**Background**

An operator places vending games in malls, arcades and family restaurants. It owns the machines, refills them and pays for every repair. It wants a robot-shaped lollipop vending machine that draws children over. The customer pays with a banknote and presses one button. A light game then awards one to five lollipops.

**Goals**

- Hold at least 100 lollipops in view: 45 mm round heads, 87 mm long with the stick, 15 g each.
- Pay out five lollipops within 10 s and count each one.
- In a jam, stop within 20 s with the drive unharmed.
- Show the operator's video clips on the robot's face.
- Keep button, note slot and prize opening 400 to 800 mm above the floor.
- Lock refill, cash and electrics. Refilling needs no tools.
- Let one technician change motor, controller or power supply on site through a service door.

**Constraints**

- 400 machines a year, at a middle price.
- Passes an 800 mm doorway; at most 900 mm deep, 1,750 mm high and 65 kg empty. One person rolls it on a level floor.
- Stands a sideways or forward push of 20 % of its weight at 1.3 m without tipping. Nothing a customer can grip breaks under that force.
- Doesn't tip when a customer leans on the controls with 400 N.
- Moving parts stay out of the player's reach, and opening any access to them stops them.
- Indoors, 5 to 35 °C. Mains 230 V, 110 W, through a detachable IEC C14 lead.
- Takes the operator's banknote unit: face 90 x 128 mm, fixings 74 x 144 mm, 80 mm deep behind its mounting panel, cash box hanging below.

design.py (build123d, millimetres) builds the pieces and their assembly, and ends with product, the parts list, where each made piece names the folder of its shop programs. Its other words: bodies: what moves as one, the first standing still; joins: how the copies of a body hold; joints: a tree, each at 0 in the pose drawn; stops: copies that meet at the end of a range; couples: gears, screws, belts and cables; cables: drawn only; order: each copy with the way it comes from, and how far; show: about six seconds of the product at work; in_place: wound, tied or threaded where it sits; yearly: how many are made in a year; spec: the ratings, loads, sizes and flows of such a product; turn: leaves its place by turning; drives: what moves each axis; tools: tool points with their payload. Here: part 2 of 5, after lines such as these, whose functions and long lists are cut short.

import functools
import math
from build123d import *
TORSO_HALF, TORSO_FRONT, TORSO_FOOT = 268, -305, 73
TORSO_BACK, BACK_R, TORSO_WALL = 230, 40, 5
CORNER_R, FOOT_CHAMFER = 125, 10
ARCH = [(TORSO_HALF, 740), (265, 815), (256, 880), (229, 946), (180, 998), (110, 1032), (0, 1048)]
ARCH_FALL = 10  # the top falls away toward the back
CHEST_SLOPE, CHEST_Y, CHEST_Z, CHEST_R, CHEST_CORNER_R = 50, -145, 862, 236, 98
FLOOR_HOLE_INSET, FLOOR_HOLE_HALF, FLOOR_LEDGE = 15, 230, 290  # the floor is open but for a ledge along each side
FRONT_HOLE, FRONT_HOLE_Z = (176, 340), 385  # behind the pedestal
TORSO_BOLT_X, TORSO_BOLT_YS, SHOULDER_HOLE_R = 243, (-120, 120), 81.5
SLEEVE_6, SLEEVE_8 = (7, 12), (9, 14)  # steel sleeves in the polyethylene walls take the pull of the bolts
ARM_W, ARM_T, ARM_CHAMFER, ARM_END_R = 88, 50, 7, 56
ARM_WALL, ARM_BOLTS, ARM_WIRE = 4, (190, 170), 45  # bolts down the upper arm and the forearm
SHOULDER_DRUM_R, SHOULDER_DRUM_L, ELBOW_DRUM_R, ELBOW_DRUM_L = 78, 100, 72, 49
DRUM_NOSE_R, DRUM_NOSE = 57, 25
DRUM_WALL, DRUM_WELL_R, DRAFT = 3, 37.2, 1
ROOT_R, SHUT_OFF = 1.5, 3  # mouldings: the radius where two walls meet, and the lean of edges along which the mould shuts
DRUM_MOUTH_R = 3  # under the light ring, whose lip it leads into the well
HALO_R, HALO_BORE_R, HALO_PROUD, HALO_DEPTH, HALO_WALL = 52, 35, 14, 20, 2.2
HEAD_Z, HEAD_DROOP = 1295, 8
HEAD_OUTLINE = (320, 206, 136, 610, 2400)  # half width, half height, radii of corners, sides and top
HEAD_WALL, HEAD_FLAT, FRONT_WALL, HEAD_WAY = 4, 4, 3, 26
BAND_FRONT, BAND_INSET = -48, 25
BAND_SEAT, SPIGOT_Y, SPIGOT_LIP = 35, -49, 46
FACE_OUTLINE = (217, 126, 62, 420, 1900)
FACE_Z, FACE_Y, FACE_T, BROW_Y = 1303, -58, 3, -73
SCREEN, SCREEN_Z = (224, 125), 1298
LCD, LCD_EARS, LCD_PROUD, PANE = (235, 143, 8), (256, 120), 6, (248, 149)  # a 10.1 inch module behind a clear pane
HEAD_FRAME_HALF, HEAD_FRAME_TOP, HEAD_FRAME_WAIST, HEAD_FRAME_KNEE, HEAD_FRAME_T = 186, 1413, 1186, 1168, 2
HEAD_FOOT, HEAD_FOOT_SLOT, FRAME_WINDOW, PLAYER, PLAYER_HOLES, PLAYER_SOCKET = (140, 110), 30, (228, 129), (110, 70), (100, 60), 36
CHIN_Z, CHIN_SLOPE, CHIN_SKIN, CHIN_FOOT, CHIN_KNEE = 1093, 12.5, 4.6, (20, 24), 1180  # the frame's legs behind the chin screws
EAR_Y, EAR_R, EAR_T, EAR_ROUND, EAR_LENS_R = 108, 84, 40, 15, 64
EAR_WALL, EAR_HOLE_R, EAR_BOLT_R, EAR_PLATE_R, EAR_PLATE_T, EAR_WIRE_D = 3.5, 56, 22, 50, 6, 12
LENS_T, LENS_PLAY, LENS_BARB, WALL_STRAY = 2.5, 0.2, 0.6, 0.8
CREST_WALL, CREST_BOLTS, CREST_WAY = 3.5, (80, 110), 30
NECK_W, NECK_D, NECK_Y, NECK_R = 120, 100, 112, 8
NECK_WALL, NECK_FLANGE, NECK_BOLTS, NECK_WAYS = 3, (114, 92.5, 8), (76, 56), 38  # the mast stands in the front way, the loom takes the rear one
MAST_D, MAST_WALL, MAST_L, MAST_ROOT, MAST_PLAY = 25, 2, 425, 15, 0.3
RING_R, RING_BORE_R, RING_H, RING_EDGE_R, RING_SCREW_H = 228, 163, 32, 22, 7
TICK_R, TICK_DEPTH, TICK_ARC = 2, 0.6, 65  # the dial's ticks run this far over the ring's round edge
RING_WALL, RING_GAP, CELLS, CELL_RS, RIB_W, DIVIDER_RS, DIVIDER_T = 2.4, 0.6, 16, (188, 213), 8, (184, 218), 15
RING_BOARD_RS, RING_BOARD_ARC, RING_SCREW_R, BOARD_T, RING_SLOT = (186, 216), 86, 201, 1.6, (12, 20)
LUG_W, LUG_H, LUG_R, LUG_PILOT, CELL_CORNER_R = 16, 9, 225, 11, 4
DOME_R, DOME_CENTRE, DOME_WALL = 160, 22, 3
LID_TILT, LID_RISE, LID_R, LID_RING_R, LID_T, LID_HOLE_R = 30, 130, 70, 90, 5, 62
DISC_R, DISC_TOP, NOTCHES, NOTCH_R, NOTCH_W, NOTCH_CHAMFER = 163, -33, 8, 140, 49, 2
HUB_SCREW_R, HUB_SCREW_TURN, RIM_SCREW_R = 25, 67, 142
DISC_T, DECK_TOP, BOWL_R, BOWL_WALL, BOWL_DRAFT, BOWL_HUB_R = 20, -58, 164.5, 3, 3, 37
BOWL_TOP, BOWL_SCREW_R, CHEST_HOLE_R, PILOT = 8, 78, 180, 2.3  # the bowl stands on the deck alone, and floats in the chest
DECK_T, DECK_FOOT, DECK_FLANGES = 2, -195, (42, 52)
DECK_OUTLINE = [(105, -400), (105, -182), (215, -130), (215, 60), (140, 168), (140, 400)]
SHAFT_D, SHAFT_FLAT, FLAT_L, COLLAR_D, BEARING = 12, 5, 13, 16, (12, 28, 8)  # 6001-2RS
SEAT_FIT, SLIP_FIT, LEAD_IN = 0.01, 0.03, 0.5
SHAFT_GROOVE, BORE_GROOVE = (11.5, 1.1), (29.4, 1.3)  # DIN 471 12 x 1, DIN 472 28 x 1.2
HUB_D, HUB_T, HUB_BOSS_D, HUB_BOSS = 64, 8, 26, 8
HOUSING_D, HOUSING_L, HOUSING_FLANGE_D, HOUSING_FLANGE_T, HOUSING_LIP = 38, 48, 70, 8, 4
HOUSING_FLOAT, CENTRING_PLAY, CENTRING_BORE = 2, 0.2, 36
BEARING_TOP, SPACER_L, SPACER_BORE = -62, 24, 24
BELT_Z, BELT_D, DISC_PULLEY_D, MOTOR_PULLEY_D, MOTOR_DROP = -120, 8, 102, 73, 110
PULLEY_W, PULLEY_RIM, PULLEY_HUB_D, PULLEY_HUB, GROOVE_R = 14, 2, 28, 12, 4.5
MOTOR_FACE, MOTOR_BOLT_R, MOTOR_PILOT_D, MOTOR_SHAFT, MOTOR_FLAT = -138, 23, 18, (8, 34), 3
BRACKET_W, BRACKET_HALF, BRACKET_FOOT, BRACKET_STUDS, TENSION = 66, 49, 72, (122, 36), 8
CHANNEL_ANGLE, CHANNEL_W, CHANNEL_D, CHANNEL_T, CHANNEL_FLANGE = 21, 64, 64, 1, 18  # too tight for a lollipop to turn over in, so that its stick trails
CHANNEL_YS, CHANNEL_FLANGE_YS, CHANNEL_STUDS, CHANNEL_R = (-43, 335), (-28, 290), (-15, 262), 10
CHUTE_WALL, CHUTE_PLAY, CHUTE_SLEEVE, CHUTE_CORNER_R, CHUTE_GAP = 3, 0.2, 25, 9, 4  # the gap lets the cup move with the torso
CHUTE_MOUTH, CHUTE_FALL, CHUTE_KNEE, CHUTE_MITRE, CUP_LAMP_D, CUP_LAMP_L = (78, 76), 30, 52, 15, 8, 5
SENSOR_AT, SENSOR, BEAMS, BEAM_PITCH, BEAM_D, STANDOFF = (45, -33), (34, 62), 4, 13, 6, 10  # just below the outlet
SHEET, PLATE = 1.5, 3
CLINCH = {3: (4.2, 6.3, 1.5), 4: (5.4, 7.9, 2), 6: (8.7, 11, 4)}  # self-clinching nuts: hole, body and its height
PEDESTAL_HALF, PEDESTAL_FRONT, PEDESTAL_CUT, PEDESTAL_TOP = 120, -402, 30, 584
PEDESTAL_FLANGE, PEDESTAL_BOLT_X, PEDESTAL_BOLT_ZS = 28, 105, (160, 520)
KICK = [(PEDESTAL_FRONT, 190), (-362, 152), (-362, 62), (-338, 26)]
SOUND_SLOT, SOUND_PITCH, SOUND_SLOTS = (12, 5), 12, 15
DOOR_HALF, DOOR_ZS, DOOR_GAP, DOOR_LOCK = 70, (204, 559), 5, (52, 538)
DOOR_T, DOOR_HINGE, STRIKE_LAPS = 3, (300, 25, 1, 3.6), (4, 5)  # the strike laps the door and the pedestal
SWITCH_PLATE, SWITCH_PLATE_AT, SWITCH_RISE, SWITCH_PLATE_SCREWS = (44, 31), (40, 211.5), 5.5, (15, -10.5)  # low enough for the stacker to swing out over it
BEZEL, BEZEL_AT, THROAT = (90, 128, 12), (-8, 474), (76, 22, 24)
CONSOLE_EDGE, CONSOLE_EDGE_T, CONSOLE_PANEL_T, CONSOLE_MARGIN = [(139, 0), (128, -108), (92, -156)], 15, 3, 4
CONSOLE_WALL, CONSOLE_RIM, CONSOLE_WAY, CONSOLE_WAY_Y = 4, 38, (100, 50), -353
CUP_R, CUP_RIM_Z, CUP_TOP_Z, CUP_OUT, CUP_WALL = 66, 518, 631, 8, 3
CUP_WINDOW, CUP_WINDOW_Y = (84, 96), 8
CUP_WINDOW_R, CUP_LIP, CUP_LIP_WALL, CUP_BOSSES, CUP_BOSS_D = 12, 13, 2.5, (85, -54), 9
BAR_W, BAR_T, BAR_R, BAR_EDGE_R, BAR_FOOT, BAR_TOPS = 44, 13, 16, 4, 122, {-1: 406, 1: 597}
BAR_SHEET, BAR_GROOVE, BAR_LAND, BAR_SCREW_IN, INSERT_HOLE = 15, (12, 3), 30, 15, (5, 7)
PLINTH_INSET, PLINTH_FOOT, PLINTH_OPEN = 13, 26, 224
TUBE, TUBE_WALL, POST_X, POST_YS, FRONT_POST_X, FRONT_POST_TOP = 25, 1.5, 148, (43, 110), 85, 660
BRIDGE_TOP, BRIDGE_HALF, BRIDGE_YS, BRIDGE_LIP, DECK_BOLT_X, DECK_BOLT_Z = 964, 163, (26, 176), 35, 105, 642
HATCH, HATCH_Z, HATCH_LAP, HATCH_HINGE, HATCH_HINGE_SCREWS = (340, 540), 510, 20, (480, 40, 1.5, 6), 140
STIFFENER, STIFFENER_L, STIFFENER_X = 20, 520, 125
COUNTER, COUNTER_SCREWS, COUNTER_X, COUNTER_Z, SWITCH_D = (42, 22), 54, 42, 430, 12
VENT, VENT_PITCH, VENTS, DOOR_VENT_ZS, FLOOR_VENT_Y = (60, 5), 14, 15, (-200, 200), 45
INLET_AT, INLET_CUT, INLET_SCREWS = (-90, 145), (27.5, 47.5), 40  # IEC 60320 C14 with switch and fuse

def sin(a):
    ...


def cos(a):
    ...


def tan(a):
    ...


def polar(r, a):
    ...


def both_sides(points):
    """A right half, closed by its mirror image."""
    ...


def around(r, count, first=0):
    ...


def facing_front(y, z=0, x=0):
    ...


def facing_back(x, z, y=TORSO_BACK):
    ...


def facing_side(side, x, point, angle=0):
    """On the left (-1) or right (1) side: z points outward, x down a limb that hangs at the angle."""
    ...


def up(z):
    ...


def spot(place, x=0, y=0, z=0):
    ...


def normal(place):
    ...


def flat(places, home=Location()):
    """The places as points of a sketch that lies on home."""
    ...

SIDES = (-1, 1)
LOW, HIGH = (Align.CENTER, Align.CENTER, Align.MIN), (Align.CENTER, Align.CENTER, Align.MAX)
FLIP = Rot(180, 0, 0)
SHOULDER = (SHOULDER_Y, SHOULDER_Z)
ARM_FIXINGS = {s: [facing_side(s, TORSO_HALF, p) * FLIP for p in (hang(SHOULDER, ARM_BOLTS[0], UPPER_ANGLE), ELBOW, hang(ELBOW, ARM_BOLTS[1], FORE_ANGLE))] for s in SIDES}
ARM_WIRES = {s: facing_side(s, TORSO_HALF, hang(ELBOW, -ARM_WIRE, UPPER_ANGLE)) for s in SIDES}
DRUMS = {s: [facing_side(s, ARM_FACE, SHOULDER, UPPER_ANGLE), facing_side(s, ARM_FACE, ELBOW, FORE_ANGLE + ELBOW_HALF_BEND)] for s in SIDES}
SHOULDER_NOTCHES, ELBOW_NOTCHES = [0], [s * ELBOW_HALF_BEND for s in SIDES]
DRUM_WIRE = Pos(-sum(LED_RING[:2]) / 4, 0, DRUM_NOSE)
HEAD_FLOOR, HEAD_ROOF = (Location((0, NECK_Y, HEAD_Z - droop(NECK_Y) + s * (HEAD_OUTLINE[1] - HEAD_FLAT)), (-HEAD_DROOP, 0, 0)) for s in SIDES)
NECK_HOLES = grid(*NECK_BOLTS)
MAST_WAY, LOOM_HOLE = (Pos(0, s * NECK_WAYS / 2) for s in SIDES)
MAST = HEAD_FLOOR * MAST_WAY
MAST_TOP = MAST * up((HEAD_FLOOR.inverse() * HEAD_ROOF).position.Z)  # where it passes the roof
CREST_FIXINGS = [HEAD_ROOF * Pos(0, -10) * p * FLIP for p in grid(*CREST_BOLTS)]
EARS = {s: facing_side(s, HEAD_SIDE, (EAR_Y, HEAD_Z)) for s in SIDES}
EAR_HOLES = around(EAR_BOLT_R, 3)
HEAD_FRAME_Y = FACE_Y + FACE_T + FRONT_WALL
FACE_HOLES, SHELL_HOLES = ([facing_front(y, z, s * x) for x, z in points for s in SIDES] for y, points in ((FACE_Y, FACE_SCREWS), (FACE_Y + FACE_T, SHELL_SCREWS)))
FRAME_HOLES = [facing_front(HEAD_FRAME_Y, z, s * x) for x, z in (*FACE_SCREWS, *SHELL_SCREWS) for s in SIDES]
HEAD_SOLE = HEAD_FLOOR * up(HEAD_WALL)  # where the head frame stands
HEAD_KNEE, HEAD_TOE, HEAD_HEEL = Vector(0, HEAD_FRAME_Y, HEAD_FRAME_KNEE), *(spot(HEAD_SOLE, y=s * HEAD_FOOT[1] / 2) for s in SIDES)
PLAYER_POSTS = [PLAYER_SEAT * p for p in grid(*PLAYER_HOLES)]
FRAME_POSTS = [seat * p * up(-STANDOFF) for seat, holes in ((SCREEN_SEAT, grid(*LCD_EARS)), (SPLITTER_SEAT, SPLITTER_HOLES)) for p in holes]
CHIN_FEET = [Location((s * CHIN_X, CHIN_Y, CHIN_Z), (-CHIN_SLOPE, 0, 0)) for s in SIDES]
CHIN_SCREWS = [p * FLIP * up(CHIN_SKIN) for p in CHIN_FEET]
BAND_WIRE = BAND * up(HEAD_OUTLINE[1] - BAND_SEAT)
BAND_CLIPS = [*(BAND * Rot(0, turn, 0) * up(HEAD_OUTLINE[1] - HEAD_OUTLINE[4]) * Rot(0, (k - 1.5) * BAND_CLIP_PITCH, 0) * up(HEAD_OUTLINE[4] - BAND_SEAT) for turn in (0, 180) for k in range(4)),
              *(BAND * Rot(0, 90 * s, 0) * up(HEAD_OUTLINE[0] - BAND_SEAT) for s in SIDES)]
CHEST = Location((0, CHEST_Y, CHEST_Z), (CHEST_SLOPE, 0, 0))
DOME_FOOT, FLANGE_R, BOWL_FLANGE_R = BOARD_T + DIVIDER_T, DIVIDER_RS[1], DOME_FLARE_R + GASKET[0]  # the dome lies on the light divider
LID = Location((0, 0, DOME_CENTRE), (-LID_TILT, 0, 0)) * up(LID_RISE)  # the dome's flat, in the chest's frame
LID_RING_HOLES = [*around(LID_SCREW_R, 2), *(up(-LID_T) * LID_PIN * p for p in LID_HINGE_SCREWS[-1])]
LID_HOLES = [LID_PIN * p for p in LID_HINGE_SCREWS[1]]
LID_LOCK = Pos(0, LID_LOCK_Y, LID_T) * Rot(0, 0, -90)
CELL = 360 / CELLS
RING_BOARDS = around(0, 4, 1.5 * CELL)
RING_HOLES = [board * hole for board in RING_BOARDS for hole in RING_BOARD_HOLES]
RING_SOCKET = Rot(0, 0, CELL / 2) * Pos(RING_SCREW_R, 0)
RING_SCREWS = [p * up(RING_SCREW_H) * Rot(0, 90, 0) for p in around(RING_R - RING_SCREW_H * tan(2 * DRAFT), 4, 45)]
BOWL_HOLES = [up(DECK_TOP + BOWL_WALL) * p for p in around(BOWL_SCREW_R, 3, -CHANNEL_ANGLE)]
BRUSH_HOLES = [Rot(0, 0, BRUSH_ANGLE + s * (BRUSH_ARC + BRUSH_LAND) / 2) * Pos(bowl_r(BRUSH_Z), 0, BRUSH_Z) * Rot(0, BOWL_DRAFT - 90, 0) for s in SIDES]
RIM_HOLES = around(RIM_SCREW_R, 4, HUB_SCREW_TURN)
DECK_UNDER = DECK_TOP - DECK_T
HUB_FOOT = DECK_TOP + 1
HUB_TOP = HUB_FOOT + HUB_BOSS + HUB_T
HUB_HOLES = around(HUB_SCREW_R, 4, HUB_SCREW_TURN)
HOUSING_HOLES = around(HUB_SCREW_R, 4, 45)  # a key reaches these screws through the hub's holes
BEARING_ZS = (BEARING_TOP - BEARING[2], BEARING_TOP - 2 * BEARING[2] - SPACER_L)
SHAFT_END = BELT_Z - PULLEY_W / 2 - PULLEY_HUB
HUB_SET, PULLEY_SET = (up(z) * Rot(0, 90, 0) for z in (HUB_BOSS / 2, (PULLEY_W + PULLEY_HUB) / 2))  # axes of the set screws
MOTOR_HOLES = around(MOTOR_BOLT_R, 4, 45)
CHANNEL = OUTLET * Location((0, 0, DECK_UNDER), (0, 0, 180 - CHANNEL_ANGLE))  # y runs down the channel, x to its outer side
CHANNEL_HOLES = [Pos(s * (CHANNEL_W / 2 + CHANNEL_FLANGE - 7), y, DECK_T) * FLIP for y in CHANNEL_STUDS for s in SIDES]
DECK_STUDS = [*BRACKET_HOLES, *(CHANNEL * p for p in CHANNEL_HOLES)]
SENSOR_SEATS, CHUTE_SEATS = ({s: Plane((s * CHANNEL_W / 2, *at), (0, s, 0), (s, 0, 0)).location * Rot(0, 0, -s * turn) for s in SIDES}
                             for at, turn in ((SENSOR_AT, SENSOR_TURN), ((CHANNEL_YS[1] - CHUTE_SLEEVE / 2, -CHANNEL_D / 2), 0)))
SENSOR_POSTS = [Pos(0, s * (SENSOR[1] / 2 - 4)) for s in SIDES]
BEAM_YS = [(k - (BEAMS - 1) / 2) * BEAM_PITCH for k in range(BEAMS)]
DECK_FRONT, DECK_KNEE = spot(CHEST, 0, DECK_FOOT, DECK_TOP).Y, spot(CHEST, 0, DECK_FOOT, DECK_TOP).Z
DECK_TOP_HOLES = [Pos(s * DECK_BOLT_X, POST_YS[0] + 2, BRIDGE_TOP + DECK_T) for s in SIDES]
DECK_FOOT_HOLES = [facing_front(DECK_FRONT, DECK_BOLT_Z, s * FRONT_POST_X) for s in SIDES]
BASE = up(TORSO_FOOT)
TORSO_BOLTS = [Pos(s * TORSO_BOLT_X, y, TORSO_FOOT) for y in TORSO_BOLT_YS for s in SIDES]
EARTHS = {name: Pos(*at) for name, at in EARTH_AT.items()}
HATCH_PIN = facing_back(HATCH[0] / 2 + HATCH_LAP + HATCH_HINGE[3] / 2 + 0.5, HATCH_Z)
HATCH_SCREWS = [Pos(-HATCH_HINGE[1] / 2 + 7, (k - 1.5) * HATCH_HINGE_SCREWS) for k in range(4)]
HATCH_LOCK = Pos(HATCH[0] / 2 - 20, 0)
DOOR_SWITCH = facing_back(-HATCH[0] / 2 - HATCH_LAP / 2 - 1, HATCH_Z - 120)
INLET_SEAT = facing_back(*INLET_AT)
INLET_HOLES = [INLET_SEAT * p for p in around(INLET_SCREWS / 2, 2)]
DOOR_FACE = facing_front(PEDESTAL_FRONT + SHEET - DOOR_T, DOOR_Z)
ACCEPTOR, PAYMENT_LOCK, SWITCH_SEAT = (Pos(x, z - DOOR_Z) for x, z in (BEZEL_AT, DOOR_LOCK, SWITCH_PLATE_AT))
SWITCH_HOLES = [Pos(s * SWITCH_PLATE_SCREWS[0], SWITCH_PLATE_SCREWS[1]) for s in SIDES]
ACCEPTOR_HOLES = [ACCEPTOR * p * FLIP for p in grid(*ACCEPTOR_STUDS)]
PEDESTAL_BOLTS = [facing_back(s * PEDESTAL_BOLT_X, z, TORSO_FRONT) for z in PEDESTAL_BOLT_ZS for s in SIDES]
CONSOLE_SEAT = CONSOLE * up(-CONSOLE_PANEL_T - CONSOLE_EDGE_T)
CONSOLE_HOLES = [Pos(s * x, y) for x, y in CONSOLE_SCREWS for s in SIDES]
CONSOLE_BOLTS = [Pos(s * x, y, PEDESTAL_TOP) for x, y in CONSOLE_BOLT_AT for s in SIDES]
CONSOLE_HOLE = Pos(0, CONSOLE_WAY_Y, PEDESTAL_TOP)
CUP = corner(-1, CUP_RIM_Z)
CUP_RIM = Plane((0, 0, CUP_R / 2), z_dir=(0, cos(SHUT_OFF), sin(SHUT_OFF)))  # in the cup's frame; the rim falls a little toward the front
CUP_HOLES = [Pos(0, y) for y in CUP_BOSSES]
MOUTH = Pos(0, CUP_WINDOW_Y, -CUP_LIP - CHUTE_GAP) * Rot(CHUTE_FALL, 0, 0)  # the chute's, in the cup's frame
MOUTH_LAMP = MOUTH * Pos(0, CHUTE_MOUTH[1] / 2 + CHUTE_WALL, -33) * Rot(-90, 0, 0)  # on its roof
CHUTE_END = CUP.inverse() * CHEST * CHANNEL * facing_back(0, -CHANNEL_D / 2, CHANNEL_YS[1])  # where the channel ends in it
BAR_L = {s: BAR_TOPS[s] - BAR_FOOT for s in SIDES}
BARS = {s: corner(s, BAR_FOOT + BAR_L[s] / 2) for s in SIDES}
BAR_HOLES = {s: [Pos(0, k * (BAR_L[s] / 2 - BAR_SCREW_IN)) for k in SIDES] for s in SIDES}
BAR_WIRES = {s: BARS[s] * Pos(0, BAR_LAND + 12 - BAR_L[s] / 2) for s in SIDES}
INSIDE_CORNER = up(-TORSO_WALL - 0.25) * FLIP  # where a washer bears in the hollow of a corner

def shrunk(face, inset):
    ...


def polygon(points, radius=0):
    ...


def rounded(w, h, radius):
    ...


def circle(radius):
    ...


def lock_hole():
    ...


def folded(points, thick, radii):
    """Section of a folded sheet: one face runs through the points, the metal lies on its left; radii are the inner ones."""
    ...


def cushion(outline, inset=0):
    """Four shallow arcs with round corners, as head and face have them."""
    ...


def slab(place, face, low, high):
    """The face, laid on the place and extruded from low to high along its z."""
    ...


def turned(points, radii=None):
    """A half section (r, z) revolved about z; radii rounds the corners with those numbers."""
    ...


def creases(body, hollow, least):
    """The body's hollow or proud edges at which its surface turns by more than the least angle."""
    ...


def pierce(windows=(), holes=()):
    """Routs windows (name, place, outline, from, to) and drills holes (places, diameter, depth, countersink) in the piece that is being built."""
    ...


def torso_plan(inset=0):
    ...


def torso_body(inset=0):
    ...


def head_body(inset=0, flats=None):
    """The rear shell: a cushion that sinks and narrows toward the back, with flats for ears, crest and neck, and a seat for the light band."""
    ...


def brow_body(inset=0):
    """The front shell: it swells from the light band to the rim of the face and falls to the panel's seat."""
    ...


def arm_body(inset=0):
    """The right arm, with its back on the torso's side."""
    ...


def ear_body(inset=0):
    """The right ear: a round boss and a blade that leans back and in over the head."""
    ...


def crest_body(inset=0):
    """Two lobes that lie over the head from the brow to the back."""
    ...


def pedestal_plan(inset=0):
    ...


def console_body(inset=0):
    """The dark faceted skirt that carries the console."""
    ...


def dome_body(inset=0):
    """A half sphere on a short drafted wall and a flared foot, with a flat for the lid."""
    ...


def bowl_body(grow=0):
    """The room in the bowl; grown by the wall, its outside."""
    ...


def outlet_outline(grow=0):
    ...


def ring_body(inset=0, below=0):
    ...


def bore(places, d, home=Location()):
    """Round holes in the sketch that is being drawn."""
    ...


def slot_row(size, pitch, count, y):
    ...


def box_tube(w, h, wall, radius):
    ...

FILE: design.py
def make_neck_flange():
    """It is dressed to the tube, and welded in flush."""
    with BuildPart() as flange:
        with BuildSketch():
            RectangleRounded(*NECK_FLANGE[:2], NECK_R - 2)
            bore([MAST_WAY, LOOM_HOLE], MAST_D + MAST_PLAY)
            bore(NECK_HOLES, 8)  # tapped
        extrude(amount=NECK_FLANGE[2])
    return flange.part


def make_mast():
    """Rises from the neck through the head's roof, so that a pull on an ear doesn't bend the head's floor."""
    with BuildPart() as mast:
        Cylinder(MAST_D / 2, MAST_L, align=LOW)
        Hole(MAST_D / 2 - MAST_WALL)
    return mast.part


# ================================================================ drive
def make_deck():
    """The sloping plate under the bowl, in the chest's frame; one flange lies on the bridge, one on the front posts."""
    head = Vector(DECK_FOOT + (BRIDGE_TOP + DECK_T - DECK_KNEE) / sin(CHEST_SLOPE), DECK_TOP)
    foot = Vector(DECK_FOOT, DECK_TOP)
    ends = head + Vector(polar(DECK_FLANGES[0], -CHEST_SLOPE)), foot + Vector(polar(DECK_FLANGES[1], -90 - CHEST_SLOPE))
    with BuildPart() as deck:
        extrude(Plane.YZ * folded([ends[0], head, foot, ends[1]], DECK_T, DECK_T), TORSO_HALF, both=True)
        extrude(polygon(both_sides(DECK_OUTLINE), 10), 3 * DECK_TOP, dir=(0, 0, 1), mode=Mode.INTERSECT)
        with BuildSketch(Plane.XY.offset(DECK_TOP)):
            for places, d in (([Pos()], HOUSING_D + 2 * HOUSING_FLOAT), (BOWL_HOLES, CLINCH[3][0]), (DECK_STUDS, 4)):
                with Locations(*flat(places)):
                    Circle(d / 2)
            add(outlet_outline(1))
            for angle in (45, -45):  # the housing's screws have room all round
                SlotCenterToCenter(2 * HUB_SCREW_R, 5 + 2 * HOUSING_FLOAT, rotation=angle)
        extrude(amount=-DECK_T, mode=Mode.SUBTRACT)
        pierce(holes=[([CHEST.inverse() * p for p in (*DECK_TOP_HOLES, *DECK_FOOT_HOLES)], 7, DECK_T + 1)])
    return deck.part


def make_centring_plate():
    """Fills the hole in the bowl's floor and draws the housing into its middle, so that the disc keeps its gap all round."""
    with BuildPart() as plate:
        with BuildSketch():
            Circle(BOWL_HUB_R - CENTRING_PLAY)
            Circle(CENTRING_BORE / 2, mode=Mode.SUBTRACT)
            bore(HOUSING_HOLES, 5.3)
        extrude(amount=PLATE)
    return plate.part


def break_edges(part, *circles):
    """Lead-in chamfers on the round edges (radius, z)."""
    edges = part.edges().filter_by(GeomType.CIRCLE)
    chamfer([e for e in edges for r, z in circles if abs(e.radius - r) < 0.1 and abs(e.arc_center.Z - z) < 0.01], LEAD_IN)


def make_housing():
    """Two bearings and a spacer lie between its lip and a circlip; it floats on the deck until its screws are tightened."""
    r, seat = HOUSING_D / 2, BEARING[1] / 2
    with BuildPart() as housing:
        Cylinder(r, HOUSING_L, align=HIGH)
        with Locations(up(-DECK_T)):
            Cylinder(HOUSING_FLANGE_D / 2, HOUSING_FLANGE_T, align=HIGH)
        Hole(SPACER_BORE / 2)
        with Locations(up(-HOUSING_LIP)):
            Cylinder(seat, HOUSING_L, align=HIGH, mode=Mode.SUBTRACT)
        with Locations(up(BEARING_ZS[1] - DECK_TOP)):
            Cylinder(BORE_GROOVE[0] / 2, BORE_GROOVE[1], align=HIGH, mode=Mode.SUBTRACT)
        break_edges(housing, (r, 0), (r, -HOUSING_L), (seat, -HOUSING_L), (HOUSING_FLANGE_D / 2, -DECK_T), (HOUSING_FLANGE_D / 2, -DECK_T - HOUSING_FLANGE_T))
        with Locations(*HOUSING_HOLES):
            Hole(5 / 2)  # tapped
    return housing.part


def make_spacer():
    r = BEARING[1] / 2 - 0.1
    with BuildPart() as spacer:
        Cylinder(r, SPACER_L, align=LOW)
        Hole(SPACER_BORE / 2)
        break_edges(spacer, (r, 0), (r, SPACER_L))
    return spacer.part


SHAFT_ZS = tuple(z - BEARING_TOP for z in (SHAFT_END, BEARING_ZS[1], HUB_FOOT, HUB_TOP - 1))  # foot, groove, top of the collar, top


def make_shaft():
    foot, groove, collar, top = SHAFT_ZS
    slip = (SHAFT_D - SLIP_FIT) / 2
    with BuildPart() as shaft:
        with Locations(up(foot)):
            Cylinder(slip, top - foot, align=LOW)
        Cylinder((SHAFT_D + SEAT_FIT) / 2, -groove, align=HIGH)
        Cylinder(COLLAR_D / 2, collar, align=LOW)
        with BuildSketch(Plane.XY.offset(groove)):
            Circle(COLLAR_D / 2)
            Circle(SHAFT_GROOVE[0] / 2, mode=Mode.SUBTRACT)
        extrude(amount=-SHAFT_GROOVE[1], mode=Mode.SUBTRACT)
        break_edges(shaft, (slip, foot), (slip, top))
        with Locations((SHAFT_FLAT + 2, 0, foot + FLAT_L / 2), (SHAFT_FLAT + 2, 0, top - FLAT_L / 2)):  # flats for the set screws
            Box(4, SHAFT_D, FLAT_L + 2, mode=Mode.SUBTRACT)
    return shaft.part


def make_hub():
    top = HUB_BOSS + HUB_T
    with BuildPart() as hub:
        Cylinder(HUB_BOSS_D / 2, HUB_BOSS, align=LOW)
        with Locations(up(HUB_BOSS)):
            Cylinder(HUB_D / 2, HUB_T, align=LOW)
        Hole(SHAFT_D / 2)
        break_edges(hub, (HUB_BOSS_D / 2, 0), (SHAFT_D / 2, 0), (SHAFT_D / 2, top), (HUB_D / 2, HUB_BOSS), (HUB_D / 2, top))
        with Locations(*HUB_HOLES):
            Hole(5 / 2)  # tapped
        with Locations(HUB_SET):
            Cylinder(4 / 2, HUB_BOSS_D, align=LOW, mode=Mode.SUBTRACT)  # tapped
    return hub.part


def pulley(pitch_d, bore_d):
    """For a round belt; z = 0 is the middle of the groove."""
    rim, top = pitch_d / 2 + PULLEY_RIM, PULLEY_W / 2 + PULLEY_HUB
    with BuildPart() as wheel:
        Cylinder(rim, PULLEY_W)
        Cylinder(PULLEY_HUB_D / 2, top, align=LOW)
        Hole(bore_d / 2)
        with BuildSketch(Plane.XZ), Locations(((pitch_d - BELT_D) / 2, 0)):
            SlotOverall(4 * GROOVE_R, 2 * GROOVE_R, align=(Align.MIN, Align.CENTER))
        revolve(axis=Axis.Z, mode=Mode.SUBTRACT)
        break_edges(wheel, (rim, -PULLEY_W / 2), (rim, PULLEY_W / 2), (PULLEY_HUB_D / 2, top), (bore_d / 2, top), (bore_d / 2, -PULLEY_W / 2))
        with Locations(PULLEY_SET):
            Cylinder(5 / 2, PULLEY_HUB_D, align=LOW, mode=Mode.SUBTRACT)  # tapped
    return wheel.part


def make_disc_pulley():
    return pulley(DISC_PULLEY_D, SHAFT_D)


def make_motor_pulley():
    return pulley(MOTOR_PULLEY_D, MOTOR_SHAFT[0])


def make_motor_bracket():
    """A hat section; the slots in its feet set the belt's tension."""
    depth = MOTOR_FACE - DECK_UNDER
    with BuildPart() as bracket:
        half = [(-BRACKET_FOOT, -DECK_T), (-BRACKET_HALF, -DECK_T), (-BRACKET_HALF, depth)]
        extrude(Plane.XZ * folded(both_sides(half), DECK_T, DECK_T), BRACKET_W / 2, both=True)
        fillet(bracket.edges().filter_by(Axis.Z).filter_by(lambda e: abs(e.center().X) > BRACKET_FOOT - 1), 6)
        with BuildSketch():
            Circle(MOTOR_PILOT_D / 2 + 0.1)
            with Locations(*MOTOR_HOLES):
                Circle(5.5 / 2)
            with GridLocations(*BRACKET_STUDS, 2, 2):
                SlotCenterToCenter(TENSION, 4.5, rotation=90)
        extrude(amount=depth, mode=Mode.SUBTRACT)
    return bracket.part


def make_channel():
    """Leads the lollipops from the outlet through the light barrier to the chute."""
    half, (first, last) = CHANNEL_W / 2, CHANNEL_YS
    with BuildPart() as channel:
        section = folded(both_sides([(-half - CHANNEL_FLANGE, -CHANNEL_T), (-half, -CHANNEL_T), (-half, -CHANNEL_D)]), CHANNEL_T, [CHANNEL_T, CHANNEL_R, CHANNEL_R, CHANNEL_T])
        extrude(facing_front(first) * section, last - first, dir=(0, 1, 0))
        for y, side in zip(CHANNEL_FLANGE_YS, (Align.MAX, Align.MIN)):  # the flanges stop short of both ends
            with Locations((0, y)):
                Box(2 * CHANNEL_W, last, 2 * (CHUTE_CORNER_R + 1), align=(Align.CENTER, side, Align.CENTER), mode=Mode.SUBTRACT)
        pierce(holes=[([p * up(DECK_T + CHANNEL_T) for p in CHANNEL_HOLES], 4.5, 2), (CHUTE_SEATS.values(), 4, 2),
                      ([seat * p for seat in SENSOR_SEATS.values() for p in SENSOR_POSTS], 4.2, 2),
                      ([seat * Pos(0, y) for seat in SENSOR_SEATS.values() for y in BEAM_YS], BEAM_D, 2)])
    return channel.part


def chute_sleeve(grow=0):
    return rounded(CHANNEL_W + 2 * (CHUTE_PLAY + grow), CHANNEL_D + 2 * (CHUTE_PLAY + grow), CHUTE_CORNER_R + grow)


def chute_body(inset=0):
    """In the cup's frame, with both ends still closed; with an inset, the room inside its wall."""
    grow = CHUTE_WALL - inset
    sleeve = CHUTE_END * chute_sleeve(grow)
    knee = MOUTH * up(-CHUTE_KNEE) * Rot(CHUTE_MITRE, 0, 0) * rounded(CHUTE_MOUTH[0] + 2 * grow, (CHUTE_MOUTH[1] + 2 * grow) / cos(CHUTE_MITRE), CHUTE_CORNER_R + grow)
    with BuildPart() as body:
        loft([sleeve, knee], ruled=True)
        extrude(sleeve, CHUTE_SLEEVE - inset, dir=-normal(CHUTE_END))
        extrude(knee, 2 * CHUTE_KNEE, dir=normal(MOUTH))
        add(corner_core(-CUP_LIP - CHUTE_GAP - inset), mode=Mode.INTERSECT)
    return body.part


def chute_cuts():
    slots = [("slot", CUP.inverse() * CHEST * CHANNEL * seat * Pos(-s * CHUTE_SLEEVE / 3, 0, CHUTE_PLAY + CHUTE_WALL), rounded(CHUTE_SLEEVE, 5, 2.2), -CHUTE_WALL - 1, 1) for s, seat in CHUTE_SEATS.items()]
    ends = [("inlet", CHUTE_END * FLIP * up(CHUTE_SLEEVE), chute_sleeve(), -2 * CHUTE_WALL, 1),
            ("mouth", MOUTH * Rot(0, 0, 90), rounded(CHUTE_MOUTH[1] + 1, CHUTE_MOUTH[0] + 1, CHUTE_CORNER_R + 0.5), -35, 24)]
    return [*ends, *slots], [([MOUTH_LAMP], CUP_LAMP_D + 0.2, CHUTE_WALL + 1)]


def make_chute():
    """Closed all round, it turns the prize from the channel into the cup's window; its slots set it to the lip."""
    with BuildPart() as chute:
        add(chute_body())
        add(chute_body(CHUTE_WALL), mode=Mode.SUBTRACT)
        pierce(*chute_cuts())
    return chute.part


# ================================================================ bowl, disc, dome and ring
def bowl_cuts():
    floor = up(DECK_TOP) * FLIP
    windows = [("hub hole", floor, circle(BOWL_HUB_R), -BOWL_WALL - 1, 1), ("outlet", floor, FLIP * outlet_outline(), -2 * BOWL_WALL - 1, 1)]
    return windows, [(BOWL_HOLES, 3.4, BOWL_WALL + 1, 6.8), (BRUSH_HOLES, 4, BOWL_WALL + 1)]


def make_bowl():
    with BuildPart() as bowl:
        add(bowl_body(BOWL_WALL))
        with Locations(up(BOWL_TOP)):
            Cylinder(BOWL_FLANGE_R, BOWL_WALL, align=HIGH)
        add(bowl_body(), mode=Mode.SUBTRACT)
        pierce(*bowl_cuts())
    return bowl.part


def disc_outline():
    with BuildSketch() as outline:
        Circle(DISC_R)
        with PolarLocations(NOTCH_R + NOTCH_W / 2, NOTCHES):
            SlotCenterToCenter(NOTCH_W, NOTCH_W, mode=Mode.SUBTRACT)
        fillet([v for v in outline.vertices() if abs(Vector(v).length - DISC_R) < 0.1], 2 * NOTCH_CHAMFER)
    return outline.face()


RIM_PILOTS = (RIM_HOLES, PILOT, 13, 6.2)  # their screws hold the printed face


def make_disc():
    """Each notch takes one lollipop up to the outlet."""
    with BuildPart() as disc:
        extrude(disc_outline(), DISC_T, dir=(0, 0, -1))
        chamfer(disc.faces().sort_by(Axis.Z)[-1].edges(), NOTCH_CHAMFER)
        with Locations(up(HUB_TOP - DISC_TOP)):
            Cylinder(HUB_D / 2 + 0.1, DISC_T, align=HIGH, mode=Mode.SUBTRACT)
        with Locations(*HUB_HOLES):
            Hole(5.5 / 2)
        pierce(holes=[RIM_PILOTS])
    return disc.part


def dome_cuts():
    return [("lid opening", LID, circle(LID_HOLE_R), -DOME_WALL - 1, 1)], [([p * up(DOME_FOOT + DOME_WALL) for p in RING_HOLES], 5, DOME_WALL + 1), ([LID * p for p in LID_RING_HOLES], 3.4, DOME_WALL + 1)]


def make_dome():
    with BuildPart() as dome:
        add(dome_body())
        split(bisect_by=Plane.XY.offset(DOME_FOOT))
        with Locations(up(DOME_FOOT)):
            Cylinder(FLANGE_R, DOME_WALL, align=LOW)
        add(dome_body(DOME_WALL), mode=Mode.SUBTRACT)
        pierce(*dome_cuts())
    return dome.part


def make_lid_ring():
    with BuildPart() as ring:
        with BuildSketch():
            Circle(LID_RING_R)
            Circle(LID_R + 1, mode=Mode.SUBTRACT)
            bore(LID_RING_HOLES, 3.4)
        extrude(amount=LID_T)
    return ring.part


def make_lid():
    with BuildPart() as lid:
        with BuildSketch():
            Circle(LID_R)
            bore(LID_HOLES, 4)  # for the inserts
            add(up(-LID_T) * LID_LOCK * lock_hole(), mode=Mode.SUBTRACT)
        extrude(amount=LID_T)
    return lid.part


def cell_outline():
    with BuildSketch() as cell:
        Circle(CELL_RS[1])
        Circle(CELL_RS[0], mode=Mode.SUBTRACT)
        apex = RIB_W / 2 / sin(CELL / 2)
        Polygon((apex, 0), *((apex + RING_R * cos(CELL / 2), s * RING_R * sin(CELL / 2)) for s in SIDES), align=None, mode=Mode.INTERSECT)
        fillet(cell.vertices().filter_by(lambda v: abs(v.Y) > 1), CELL_CORNER_R)
    return cell.face()


def divider_outline():
    with BuildSketch() as outline:
        with PolarLocations(LUG_R, 4, 45):
            Rectangle(2 * LUG_W, LUG_W)
        Circle(LUG_R, mode=Mode.INTERSECT)
        Circle(DIVIDER_RS[1])
        fillet(outline.vertices().filter_by(lambda v: abs(v.Y) > 1 and Vector(v).length < LUG_R - 1), CELL_CORNER_R)
    return outline.face()


LUG_HOLES = [p * up(RING_SCREW_H - BOARD_T) * Rot(0, 90, 0) for p in around(LUG_R, 4, 45)]

def make_divider():
    """Keeps the light of each number in its cell; four low lugs take the ring's screws."""
    with BuildPart() as divider:
        extrude(divider_outline(), LUG_H, dir=(0, 0, 1))
        Cylinder(DIVIDER_RS[1], DIVIDER_T, align=LOW)
        with BuildSketch():
            Circle(DIVIDER_RS[0])
            with PolarLocations(0, CELLS):
                add(cell_outline())
            with Locations(*flat(RING_HOLES)):
                Circle(4.5 / 2)
        extrude(amount=DIVIDER_T, mode=Mode.SUBTRACT)
        pierce(holes=[(LUG_HOLES, PILOT, LUG_PILOT)])
    return divider.part


def ring_cuts():
    return [("bore", up(RING_H), circle(RING_BORE_R), -RING_WALL - 1, 1)], [(RING_SCREWS, 3.2, RING_WALL + 1, 6.2)]


def tick_path():
    """The middle of the ball that engraves a tick, from the bore over the round edge."""
    z, swing = RING_H - RING_EDGE_R, RING_EDGE_R + TICK_R - TICK_DEPTH
    with BuildLine(Plane.XZ) as path:
        edge = CenterArc((RING_R - z * tan(2 * DRAFT) - RING_EDGE_R / cos(2 * DRAFT), z), swing, 90, -TICK_ARC)
        Line((RING_BORE_R - 2 * TICK_R, z + swing), edge @ 0)
    return sorted(path.edges(), key=lambda e: e.center().X)


def make_number_ring():
    """The dial on which the running light shows the prize; an engraved tick lies over each rib of the divider."""
    level, edge = tick_path()
    with BuildPart() as tick:
        with BuildSketch(Plane(level @ 0, (0, 0, 1), level % 0)):
            Circle(TICK_R)
        sweep(path=Wire([level, edge]))
        with Locations(Plane(edge @ 1, (0, 1, 0), edge % 1)):
            Sphere(TICK_R, 0, 90, align=LOW, rotation=(0, 0, 90))
    with BuildPart() as ring:
        add(ring_body())
        add(ring_body(RING_WALL, 1), mode=Mode.SUBTRACT)
        split(bisect_by=Plane.XY.offset(RING_GAP))
        pierce(*ring_cuts())
        with PolarLocations(0, CELLS, CELL / 2):
            add(tick.part, mode=Mode.SUBTRACT)
    return ring.part


# ================================================================ shells, in the robot's frame
def floor_hole():
    with BuildSketch() as hole:
        add(torso_plan(FLOOR_HOLE_INSET))
        with GridLocations(2 * TORSO_HALF, 0, 2, 1):
            Rectangle(2 * (TORSO_HALF - FLOOR_HOLE_HALF), FLOOR_LEDGE, mode=Mode.SUBTRACT)
        fillet(hole.vertices().filter_by(lambda v: abs(v.Y) < FLOOR_LEDGE / 2 + 1), 10)
    return hole.face()


def cup_window(grow=0):
    return Pos(0, CUP_WINDOW_Y) * rounded(CUP_WINDOW[0] + 2 * grow, CUP_WINDOW[1] + 2 * grow, CUP_WINDOW_R + grow)


def torso_cuts():
    wall = TORSO_WALL + 1
    windows = [("floor opening", BASE * FLIP, FLIP * floor_hole(), -wall, 1),
               ("chest opening", CHEST, circle(CHEST_HOLE_R), -wall, 1),
               *(("ring socket", CHEST * board * RING_SOCKET, rounded(*RING_SLOT, 4), -wall, 1) for board in RING_BOARDS),
               ("hatch", facing_back(0, HATCH_Z), rounded(*HATCH, 15), -wall, 1),
               ("inlet", INLET_SEAT, rounded(INLET_CUT[0] + 0.5, INLET_CUT[1] + 0.5, 2), -wall, 1),
               ("way to the pedestal", facing_front(TORSO_FRONT, FRONT_HOLE_Z), rounded(*FRONT_HOLE, 12), -wall, 1),
               ("neck opening", Pos(0, NECK_Y, ARCH[-1][1] - NECK_Y * tan(ARCH_FALL)), rounded(NECK_W + 3, NECK_D + 3, NECK_R + 1.5), -24, 26),
               *(("shoulder opening", facing_side(s, TORSO_HALF, SHOULDER), circle(SHOULDER_HOLE_R), -58, 1) for s in SIDES),
               ("prize opening", CUP, cup_window(CUP_WALL + ROOT_R + 0.5), -16, 1)]
    holes = [([p * FLIP for p in TORSO_BOLTS], 9, wall + 1, 12), ([p * FLIP for p in (*PEDESTAL_BOLTS, *ARM_FIXINGS[-1], *ARM_FIXINGS[1])], SLEEVE_6[1], wall + 1),
             ([*ARM_WIRES.values(), *BAR_WIRES.values()], 7.5, wall + 1), (HATCH_STUDS, 4.5, wall),
             (TORSO_INSERTS, 5, wall), ([BARS[s] * p for s in SIDES for p in BAR_HOLES[s]], 5, wall),
             ([CUP * p for p in CUP_HOLES], CUP_BOSS_D + 1.5, wall), ([DOOR_SWITCH], SWITCH_D + 0.2, wall), (INLET_HOLES, 3.4, wall)]
    return windows, holes


TORSO_INSERTS, HATCH_STUDS = [CHEST * p for p in RING_HOLES], [HATCH_PIN * p for p in HATCH_SCREWS]


def make_torso():
    with BuildPart() as torso:
        add(torso_body())
        add(torso_body(TORSO_WALL), mode=Mode.SUBTRACT)
        pierce(*torso_cuts())
    return torso.part


def on_side(side, body):
    """A body of the right side, or its mirror image."""
    return body if side > 0 else body.mirror(Plane.YZ)


def arm_cuts(side):
    return [], [([*ARM_FIXINGS[side], *DRUMS[side]], 9, ARM_WALL + 1, 12), ([ARM_WIRES[side] * FLIP, ARM_WIRES[side] * up(ARM_T)], 7.5, ARM_WALL + 1)]


def make_right_arm():
    with BuildPart() as arm:
        add(arm_body())
        add(arm_body(ARM_WALL), mode=Mode.SUBTRACT)
        pierce(*arm_cuts(1))
    return arm.part


def make_left_arm():
    with BuildPart() as arm:
        add(make_right_arm())
        mirror(about=Plane.YZ, mode=Mode.REPLACE)
    return arm.part


def head_cuts():
    wall = HEAD_WALL + 1
    windows = [("front opening", facing_front(SPIGOT_Y, HEAD_Z), cushion(HEAD_OUTLINE, SPIGOT_LIP), -wall, 1)]
    holes = [([MAST * FLIP, MAST_TOP, HEAD_FLOOR * LOOM_HOLE * FLIP], HEAD_WAY, wall), ([HEAD_FLOOR * p * FLIP for p in NECK_HOLES], SLEEVE_8[1], wall), (list(EARS.values()), EAR_WIRE_D, wall),
             ([*(p * FLIP for p in CREST_FIXINGS), *(EARS[s] * p for s in SIDES for p in EAR_HOLES)], SLEEVE_6[1], wall), ([BAND_WIRE], 7.5, wall), (BAND_CLIPS, PILOT, wall), (CHIN_SCREWS, 4.5, wall, 9.1)]
    return windows, holes


def make_head_shell():
    with BuildPart() as shell:
        add(head_body())
        add(head_body(HEAD_WALL), mode=Mode.SUBTRACT)
        pierce(*head_cuts())
    return shell.part


def brow_cuts():
    seat, wall = FACE_Y + FACE_T, FRONT_WALL + 1
    return [("screen opening", facing_front(seat, SCREEN_Z), rounded(PANE[0] + 2, PANE[1] + 2, 3), -wall, 1)], [([p * up(-FACE_T) for p in FACE_HOLES], 3.6, wall), (SHELL_HOLES, 3.4, wall, 6.8)]


def make_brow_shell():
    with BuildPart() as shell:
        add(brow_body())
        split(bisect_by=Plane(facing_front(BAND_FRONT)))
        add(brow_body(FRONT_WALL), mode=Mode.SUBTRACT)
        pierce(*brow_cuts())
    return shell.part


def make_face_panel():
    with BuildPart() as panel:
        with BuildSketch():
            add(cushion(FACE_OUTLINE))
            with Locations((0, SCREEN_Z - FACE_Z)):
                RectangleRounded(*SCREEN, 2, mode=Mode.SUBTRACT)
            bore(FACE_HOLES, 3.6, facing_front(FACE_Y, FACE_Z))
        extrude(amount=-FACE_T)
    return panel.part


def make_pane():
    """Bonded behind the face panel; its rim lies on the head frame, so that no push reaches the screen."""
    with BuildPart() as pane:
        extrude(rounded(*PANE, 4), FRONT_WALL)
    return pane.part


def make_head_frame():
    """Stands on the neck's bolts and on two legs in the chin, and carries screen, player and front shell."""
    upright = facing_front(HEAD_FRAME_Y)
    tee = [(HEAD_FOOT[0] / 2, BRIDGE_TOP), (HEAD_FOOT[0] / 2, HEAD_FRAME_WAIST), (HEAD_FRAME_HALF, HEAD_FRAME_WAIST), (HEAD_FRAME_HALF, HEAD_FRAME_TOP)]
    with BuildPart() as frame:
        path = [(HEAD_FRAME_Y, HEAD_FRAME_TOP), *((p.Y, p.Z) for p in (HEAD_KNEE, HEAD_TOE, HEAD_HEEL))]
        extrude(Plane.YZ * folded(path, HEAD_FRAME_T, HEAD_FRAME_T), HEAD_FRAME_HALF, both=True)
        extrude(upright * polygon(both_sides(tee), 6), HEAD_OUTLINE[0], dir=(0, 1, 0), mode=Mode.INTERSECT)
        for foot in CHIN_FEET:
            leg = [(HEAD_FRAME_Y, HEAD_FRAME_WAIST + 10), (HEAD_FRAME_Y, CHIN_KNEE), *(tuple(spot(foot, y=s * CHIN_FOOT[1] / 2))[1:] for s in SIDES)]
            extrude(Plane.YZ.offset(foot.position.X) * folded(leg, HEAD_FRAME_T, HEAD_FRAME_T), CHIN_FOOT[0] / 2, both=True)
        slot = HEAD_SOLE * MAST_WAY * Pos(0, (HEAD_FOOT[1] - HEAD_FOOT_SLOT) / 2)  # open to the rear, for mast and loom
        pierce([("window", facing_front(HEAD_FRAME_Y, SCREEN_Z), rounded(*FRAME_WINDOW, 2), -3, 1), ("slot", slot, rounded(HEAD_FOOT_SLOT, HEAD_FOOT[1], MAST_D / 2), -1, 3)],
               [(FRAME_HOLES, CLINCH[3][0], 3), ([p * FLIP for p in (*PLAYER_POSTS, *FRAME_POSTS)], 4.2, 3), ([HEAD_SOLE * p * FLIP for p in NECK_HOLES], 9, 3), ([p * FLIP for p in CHIN_FEET], CLINCH[4][0], 3)])
    return frame.part


def ear_cuts(side):
    wall = EAR_WALL + 1
    return [("lens opening", EARS[side] * up(EAR_T), circle(EAR_HOLE_R), -wall, 1)], [([EARS[side] * p * FLIP for p in EAR_HOLES], SLEEVE_6[1] + 0.5, wall), ([EARS[side] * FLIP], EAR_WIRE_D, wall)]


def make_right_ear():
    with BuildPart() as ear:
        add(ear_body())
        add(ear_body(EAR_WALL), mode=Mode.SUBTRACT)
        pierce(*ear_cuts(1))
    return ear.part


def make_left_ear():
    with BuildPart() as ear:
        add(make_right_ear())
        mirror(about=Plane.YZ, mode=Mode.REPLACE)
    return ear.part


def make_ear_plate():
    """Spreads the pull of the ear's bolts and carries its ring of lamps."""
    with BuildPart() as plate:
        with BuildSketch():
            Circle(EAR_PLATE_R)
            Circle(EAR_WIRE_D / 2, mode=Mode.SUBTRACT)
            bore(EAR_HOLES, 6)  # tapped
        extrude(amount=EAR_PLATE_T)
    return plate.part


def make_ear_lens():
    """An opal disc whose beaded rim snaps behind the ear's wall, however thick that comes out."""
    r, catch = EAR_HOLE_R - LENS_PLAY, -EAR_WALL - WALL_STRAY
    barb = EAR_HOLE_R + LENS_BARB
    with BuildPart() as lens:
        add(turned([(0, 0), (EAR_LENS_R, 0), (EAR_LENS_R - 0.1, LENS_T), (0, LENS_T)], {2: 1.5}))
        with BuildSketch(Plane.XZ):
            Polygon((r - 1.6, 0), (r - 1.4, catch - 4), (r - 0.6, catch - 4), (barb, catch - 0.8), (barb, catch), (r, catch), (r, 0), align=None)
        revolve(axis=Axis.Z)
    return lens.part


def crest_cuts():
    return [], [(CREST_FIXINGS, 9, CREST_WALL + 1, 12), ([MAST_TOP * FLIP], CREST_WAY, CREST_WALL + 1)]


def make_crest():
    with BuildPart() as crest:
        add(crest_body())
        add(crest_body(CREST_WALL), mode=Mode.SUBTRACT)
        pierce(*crest_cuts())
    return crest.part


# ================================================================ drums, cup and light bars
def drum_body(radius, length, inset=0):
    """From the open end to the nose, with the well that reaches down to the arm."""
    lean, nose = tan(DRAFT), DRUM_NOSE - inset
    shift = inset * tan(math.degrees(math.atan2(radius - DRUM_NOSE_R, DRUM_NOSE)) / 2)
    cut = inset * tan(math.degrees(math.atan2(DRUM_NOSE, radius - DRUM_NOSE_R)) / 2)
    well, floor = DRUM_WELL_R + inset, DRUM_WALL - inset
    points = [(0, -length), (radius - inset + length * lean, -length), (radius - inset, -shift), (DRUM_NOSE_R - cut, nose), (well, nose), (well - DRUM_NOSE * lean, floor), (0, floor)]
    return turned(points, {2: 6 - inset, 3: 5 - inset, 4: ROOT_R if inset else DRUM_MOUTH_R, 5: ROOT_R + inset})


def drum_notch(length, angle, reach):
    """The way of a limb out of the drum; it widens toward the open end."""
    half, deep = ARM_W / 2 + 1, length + 5
    outline = polygon(both_sides([(half + deep * tan(SHUT_OFF), -deep), (half, 0.5)]), 2)
    return slab(Rot(0, 0, angle) * Plane.YZ.location, outline, 0, reach)


def drum(radius, length, notches):
    """A cap over the arm's joint, notched where the limbs leave it."""
    with BuildPart() as cap:
        add(drum_body(radius, length))
        add(drum_body(radius, length, DRUM_WALL), mode=Mode.SUBTRACT)
        with BuildPart(mode=Mode.SUBTRACT):
            for angle in notches:
                add(drum_notch(length, angle, radius + 5))
            Cylinder(ARM_END_R, 3 * length, mode=Mode.SUBTRACT)
        Hole(6.6 / 2)
        with Locations(DRUM_WIRE):
            Hole(5 / 2, DRUM_WALL + 1)
    return cap.part


def make_shoulder_drum():
    return drum(SHOULDER_DRUM_R, SHOULDER_DRUM_L, SHOULDER_NOTCHES)


def make_elbow_drum():
    return drum(ELBOW_DRUM_R, ELBOW_DRUM_L, ELBOW_NOTCHES)


def halo_body(inset=0):
    top, low, lean = HALO_PROUD - inset, HALO_PROUD - HALO_DEPTH, HALO_DEPTH * tan(DRAFT)
    inner, outer = HALO_BORE_R + inset, HALO_R - inset
    return turned([(inner - lean, low), (outer, low), (outer - lean, top), (inner, top)], {2: 4 - inset, 3: 4 - inset})


def make_halo():
    """An opal channel over a ring of lamps; its inner lip centres it in the drum's well."""
    with BuildPart() as halo:
        add(halo_body())
        add(halo_body(HALO_WALL), mode=Mode.SUBTRACT)
        with BuildSketch():
            Circle(HALO_R + 1)
            Circle(DRUM_WELL_R + HALO_WALL, mode=Mode.SUBTRACT)
        extrude(amount=-HALO_DEPTH, mode=Mode.SUBTRACT)
    return halo.part


def corner_core(grow):
    """The torso's front corner, seen from a place on it."""
    with BuildPart() as core:
        with Locations(Location((0, 0, -CORNER_R), (90, 0, 0))):
            Cylinder(CORNER_R + grow, 1000, rotation=(0, 0, -90))
    return core.part


def cup_outline():
    with BuildSketch() as outline:
        with Locations((0, -CUP_R)):
            SlotOverall(CUP_TOP_Z - CUP_RIM_Z + CUP_R, 2 * CUP_R, rotation=90, align=(Align.MIN, Align.CENTER))
    return outline.face()


def make_cup_surround():
    """Lies on the torso's corner; a lip with a round root lines the opening, and two bosses reach through the wall."""
    back = -3 * CUP_LIP
    with BuildPart() as lip:
        extrude(up(back) * cup_window(CUP_LIP_WALL), 4 * CUP_LIP, taper=-DRAFT)
        add(corner_core(-CUP_LIP), mode=Mode.SUBTRACT)
    with BuildPart() as surround:
        extrude(up(back) * cup_outline(), 4 * CUP_LIP, taper=DRAFT)
        add(corner_core(0), mode=Mode.SUBTRACT)
        add(lip.part)
        add(corner_core(CUP_WALL), mode=Mode.INTERSECT)
        extrude(up(back) * cup_window(), 4 * CUP_LIP, taper=-DRAFT, mode=Mode.SUBTRACT)
        fillet(creases(surround.part, True, 45), ROOT_R)
        fillet(surround.faces().sort_by(SortBy.AREA)[-1].inner_wires()[0].edges(), ROOT_R + CUP_LIP_WALL)
        with Locations(*(p * INSIDE_CORNER for p in CUP_HOLES)):
            Cone(CUP_BOSS_D / 2 + 0.15, CUP_BOSS_D / 2, TORSO_WALL + 1, align=HIGH)
            Hole(INSERT_HOLE[0] / 2, 5.5)
    return surround.part


def cup_body(inset=0):
    r, back = CUP_R - 1 - inset, -3 * CUP_LIP
    return turned([(0, back), (r + 1, back), (r - 1, CUP_OUT + r), (0, CUP_OUT + r)], {2: r - 2})


def make_cup_bowl():
    """A quarter ball that catches the prize."""
    with BuildPart() as bowl:
        add(cup_body())
        add(cup_body(CUP_WALL), mode=Mode.SUBTRACT)
        split(bisect_by=CUP_RIM, keep=Keep.BOTTOM)
        add(corner_core(CUP_WALL), mode=Mode.SUBTRACT)
    return bowl.part


def light_bar(side):
    """Opal, hollowed to the torso's corner, with a groove for the strip of lamps."""
    length = BAR_L[side]
    with BuildPart() as bar:
        extrude(up(BAR_T) * rounded(BAR_W, length, BAR_R), -BAR_SHEET)
        fillet(bar.faces().sort_by(Axis.Z)[-1].edges(), BAR_EDGE_R)
        add(corner_core(0), mode=Mode.SUBTRACT)
        with BuildSketch(Plane.XY.offset(BAR_GROOVE[1])):
            SlotOverall(length - 2 * BAR_LAND, BAR_GROOVE[0], rotation=90)
        extrude(amount=-BAR_SHEET, mode=Mode.SUBTRACT)
        pierce(holes=[([p * FLIP for p in BAR_HOLES[side]], *INSERT_HOLE)])
    return bar.part


def make_short_bar():
    return light_bar(-1)


def make_long_bar():
    return light_bar(1)


# ================================================================ pedestal, console and doors
def make_pedestal():
    """Folded from one sheet; its foot is cut to the kick plate."""
    side, cut = PEDESTAL_HALF, PEDESTAL_CUT
    half = [(PEDESTAL_FLANGE - side, TORSO_FRONT), (-side, TORSO_FRONT), (-side, PEDESTAL_FRONT + cut), (cut - side, PEDESTAL_FRONT)]
    slope, bend = (KICK[0][1] - KICK[1][1]) / (KICK[1][0] - KICK[0][0]), 2 * SHEET * tan(22.5)
    high = KICK[0][1] + SHEET * math.hypot(1, slope)
    low = high - cut * slope
    with BuildPart() as pedestal:
        extrude(up(PLINTH_FOOT) * folded(both_sides(half), SHEET, SHEET), PEDESTAL_TOP - PLINTH_FOOT, dir=(0, 0, 1))
        knee = PEDESTAL_FRONT + cut + bend
        foot = [(2 * PEDESTAL_FRONT, low), (knee, low), (knee, KICK[0][1] - (cut + bend) * slope), *KICK[1:], (KICK[-1][0], 0), (2 * PEDESTAL_FRONT, 0)]
        extrude(Plane.YZ * polygon(foot), 2 * side, both=True, mode=Mode.SUBTRACT)
        for s in SIDES:
            facet = Plane((s * side, PEDESTAL_FRONT + cut, 0), (-s, -1, 0), (-1, s, 0))
            width = cut * math.sqrt(2)
            extrude(facet * polygon([(bend, low), (width - bend, high), (width + 5, high), (width + 5, 0), (bend, 0)]), 5, both=True, mode=Mode.SUBTRACT)
        with Locations((0, PEDESTAL_FRONT, high)):
            Box(2 * (side - cut) - 4, 10, high, align=HIGH, mode=Mode.SUBTRACT)
        pierce([("door opening", DOOR_FACE, rounded(2 * (DOOR_HALF + DOOR_GAP), DOOR_ZS[1] - DOOR_ZS[0] + 2 * DOOR_GAP, 3), -DOOR_T - 1, 1)], [(PEDESTAL_BOLTS, CLINCH[6][0], 2)])
    return pedestal.part


def make_kick_plate():
    """Closes the pedestal's foot; the slots underneath let the sound out."""
    half, toe = PEDESTAL_HALF - SHEET, TORSO_FRONT - 2 * SHEET
    run = Vector(0, *KICK[1]) - Vector(0, *KICK[0])
    ramp, cut = Plane((0, *KICK[0]), (1, 0, 0), Vector(1, 0, 0).cross(run)), PEDESTAL_CUT * run.length / run.Y
    with BuildPart() as plate:
        extrude(Plane.YZ * folded([*KICK, (toe, PLINTH_FOOT)], SHEET, SHEET), half, both=True)
        for s in SIDES:
            corner_cut = [(s * (PEDESTAL_HALF - PEDESTAL_CUT - SHEET), 0), (s * half, cut), (s * PEDESTAL_HALF, cut), (s * PEDESTAL_HALF, -1)]
            extrude(ramp * polygon(corner_cut), 2 * SHEET, both=True, mode=Mode.SUBTRACT)
        with BuildSketch(Plane.XY.offset(PLINTH_FOOT)), Locations((0, (toe + KICK[-1][0]) / 2 + 2)), GridLocations(SOUND_PITCH, 0, SOUND_SLOTS, 1):
            SlotOverall(*SOUND_SLOT, rotation=90)
        extrude(amount=SHEET, mode=Mode.SUBTRACT)
    return plate.part


def make_pedestal_top():
    with BuildPart() as top:
        with BuildSketch() as sketch:
            add(pedestal_plan(SHEET))
            fillet(sketch.vertices(), 2 * SHEET)
            bore(CONSOLE_BOLTS, CLINCH[6][0])
            bore([EARTHS["pedestal"]], 4)
            with Locations(*flat([CONSOLE_HOLE])):  # wider than the skirt's cable way, whose plastic edge guards the cable
                RectangleRounded(CONSOLE_WAY[0] + 8, CONSOLE_WAY[1] + 8, 14, mode=Mode.SUBTRACT)
        extrude(amount=-SHEET)
    return top.part


def make_strike():
    """A rebate behind the gap on three sides: the door shuts against its front, and the lock's cam turns behind it."""
    w, h = 2 * DOOR_HALF, DOOR_ZS[1] - DOOR_ZS[0]
    inner, outer = STRIKE_LAPS[0], DOOR_GAP + STRIKE_LAPS[1]
    with BuildPart() as strike:
        with BuildSketch():
            RectangleRounded(w + 2 * outer, h + 2 * outer, 3)
            with Locations((-DOOR_HALF, 0)):
                RectangleRounded(2 * (w - inner), h - 2 * inner, 3, mode=Mode.SUBTRACT)
            bore([SWITCH_SEAT * p for p in SWITCH_HOLES], 3)  # tapped
        extrude(amount=-PLATE)
    return strike.part


def make_switch_plate():
    """Screwed behind the strike's lower strip, it holds the switch that the payment door presses."""
    with BuildPart() as plate:
        with BuildSketch():
            RectangleRounded(*SWITCH_PLATE, 3)
            bore([Pos(0, SWITCH_RISE)], SWITCH_D + 0.2)
            bore(SWITCH_HOLES, 3.4)
        extrude(amount=-PLATE)
    return plate.part


def make_payment_door():
    with BuildPart() as door:
        with BuildSketch():
            RectangleRounded(2 * DOOR_HALF, DOOR_ZS[1] - DOOR_ZS[0], 2)
            with Locations(ACCEPTOR):
                RectangleRounded(BEZEL[0] + 1, BEZEL[1] + 1, 3, mode=Mode.SUBTRACT)
            bore([*ACCEPTOR_HOLES, EARTHS["payment door"]], 4)
            add(PAYMENT_LOCK * lock_hole(), mode=Mode.SUBTRACT)
        extrude(amount=-DOOR_T)
    return door.part


def make_rear_door():
    with BuildPart() as door:
        with BuildSketch():
            RectangleRounded(HATCH[0] + 2 * HATCH_LAP, HATCH[1] + 2 * HATCH_LAP, 10)
            for z in DOOR_VENT_ZS:
                slot_row(VENT, VENT_PITCH, VENTS, z)
            bore([EARTHS["rear door"]], 4)
            add(HATCH_LOCK * lock_hole(), mode=Mode.SUBTRACT)
        extrude(amount=-SHEET)
    return door.part


def make_stiffener():
    """Runs along the rear door's free edge, beside the lock."""
    with BuildPart() as stiffener:
        extrude(box_tube(STIFFENER, STIFFENER, TUBE_WALL, 2 * TUBE_WALL), STIFFENER_L)
    return stiffener.part


def console_outline(inset, back):
    outline = shrunk(polygon(both_sides([(CONSOLE_EDGE[0][0], inset - back), *CONSOLE_EDGE[1:]])), inset)
    return outline.fillet_2d(6, outline.vertices())


def console_cuts():
    wall = CONSOLE_WALL + 1
    windows = [("top opening", CONSOLE_SEAT, console_outline(CONSOLE_RIM, CONSOLE_RIM - 10), -wall, 1), ("cable way", CONSOLE_HOLE, rounded(*CONSOLE_WAY, 10), -0.5, wall + 1)]
    return windows, [([CONSOLE_SEAT * p for p in CONSOLE_HOLES], 5, wall), ([p * FLIP for p in CONSOLE_BOLTS], SLEEVE_6[1], wall)]


def make_console_skirt():
    with BuildPart() as skirt:
        add(console_body())
        add(console_body(CONSOLE_WALL), mode=Mode.SUBTRACT)
        pierce(*console_cuts())
    return skirt.part
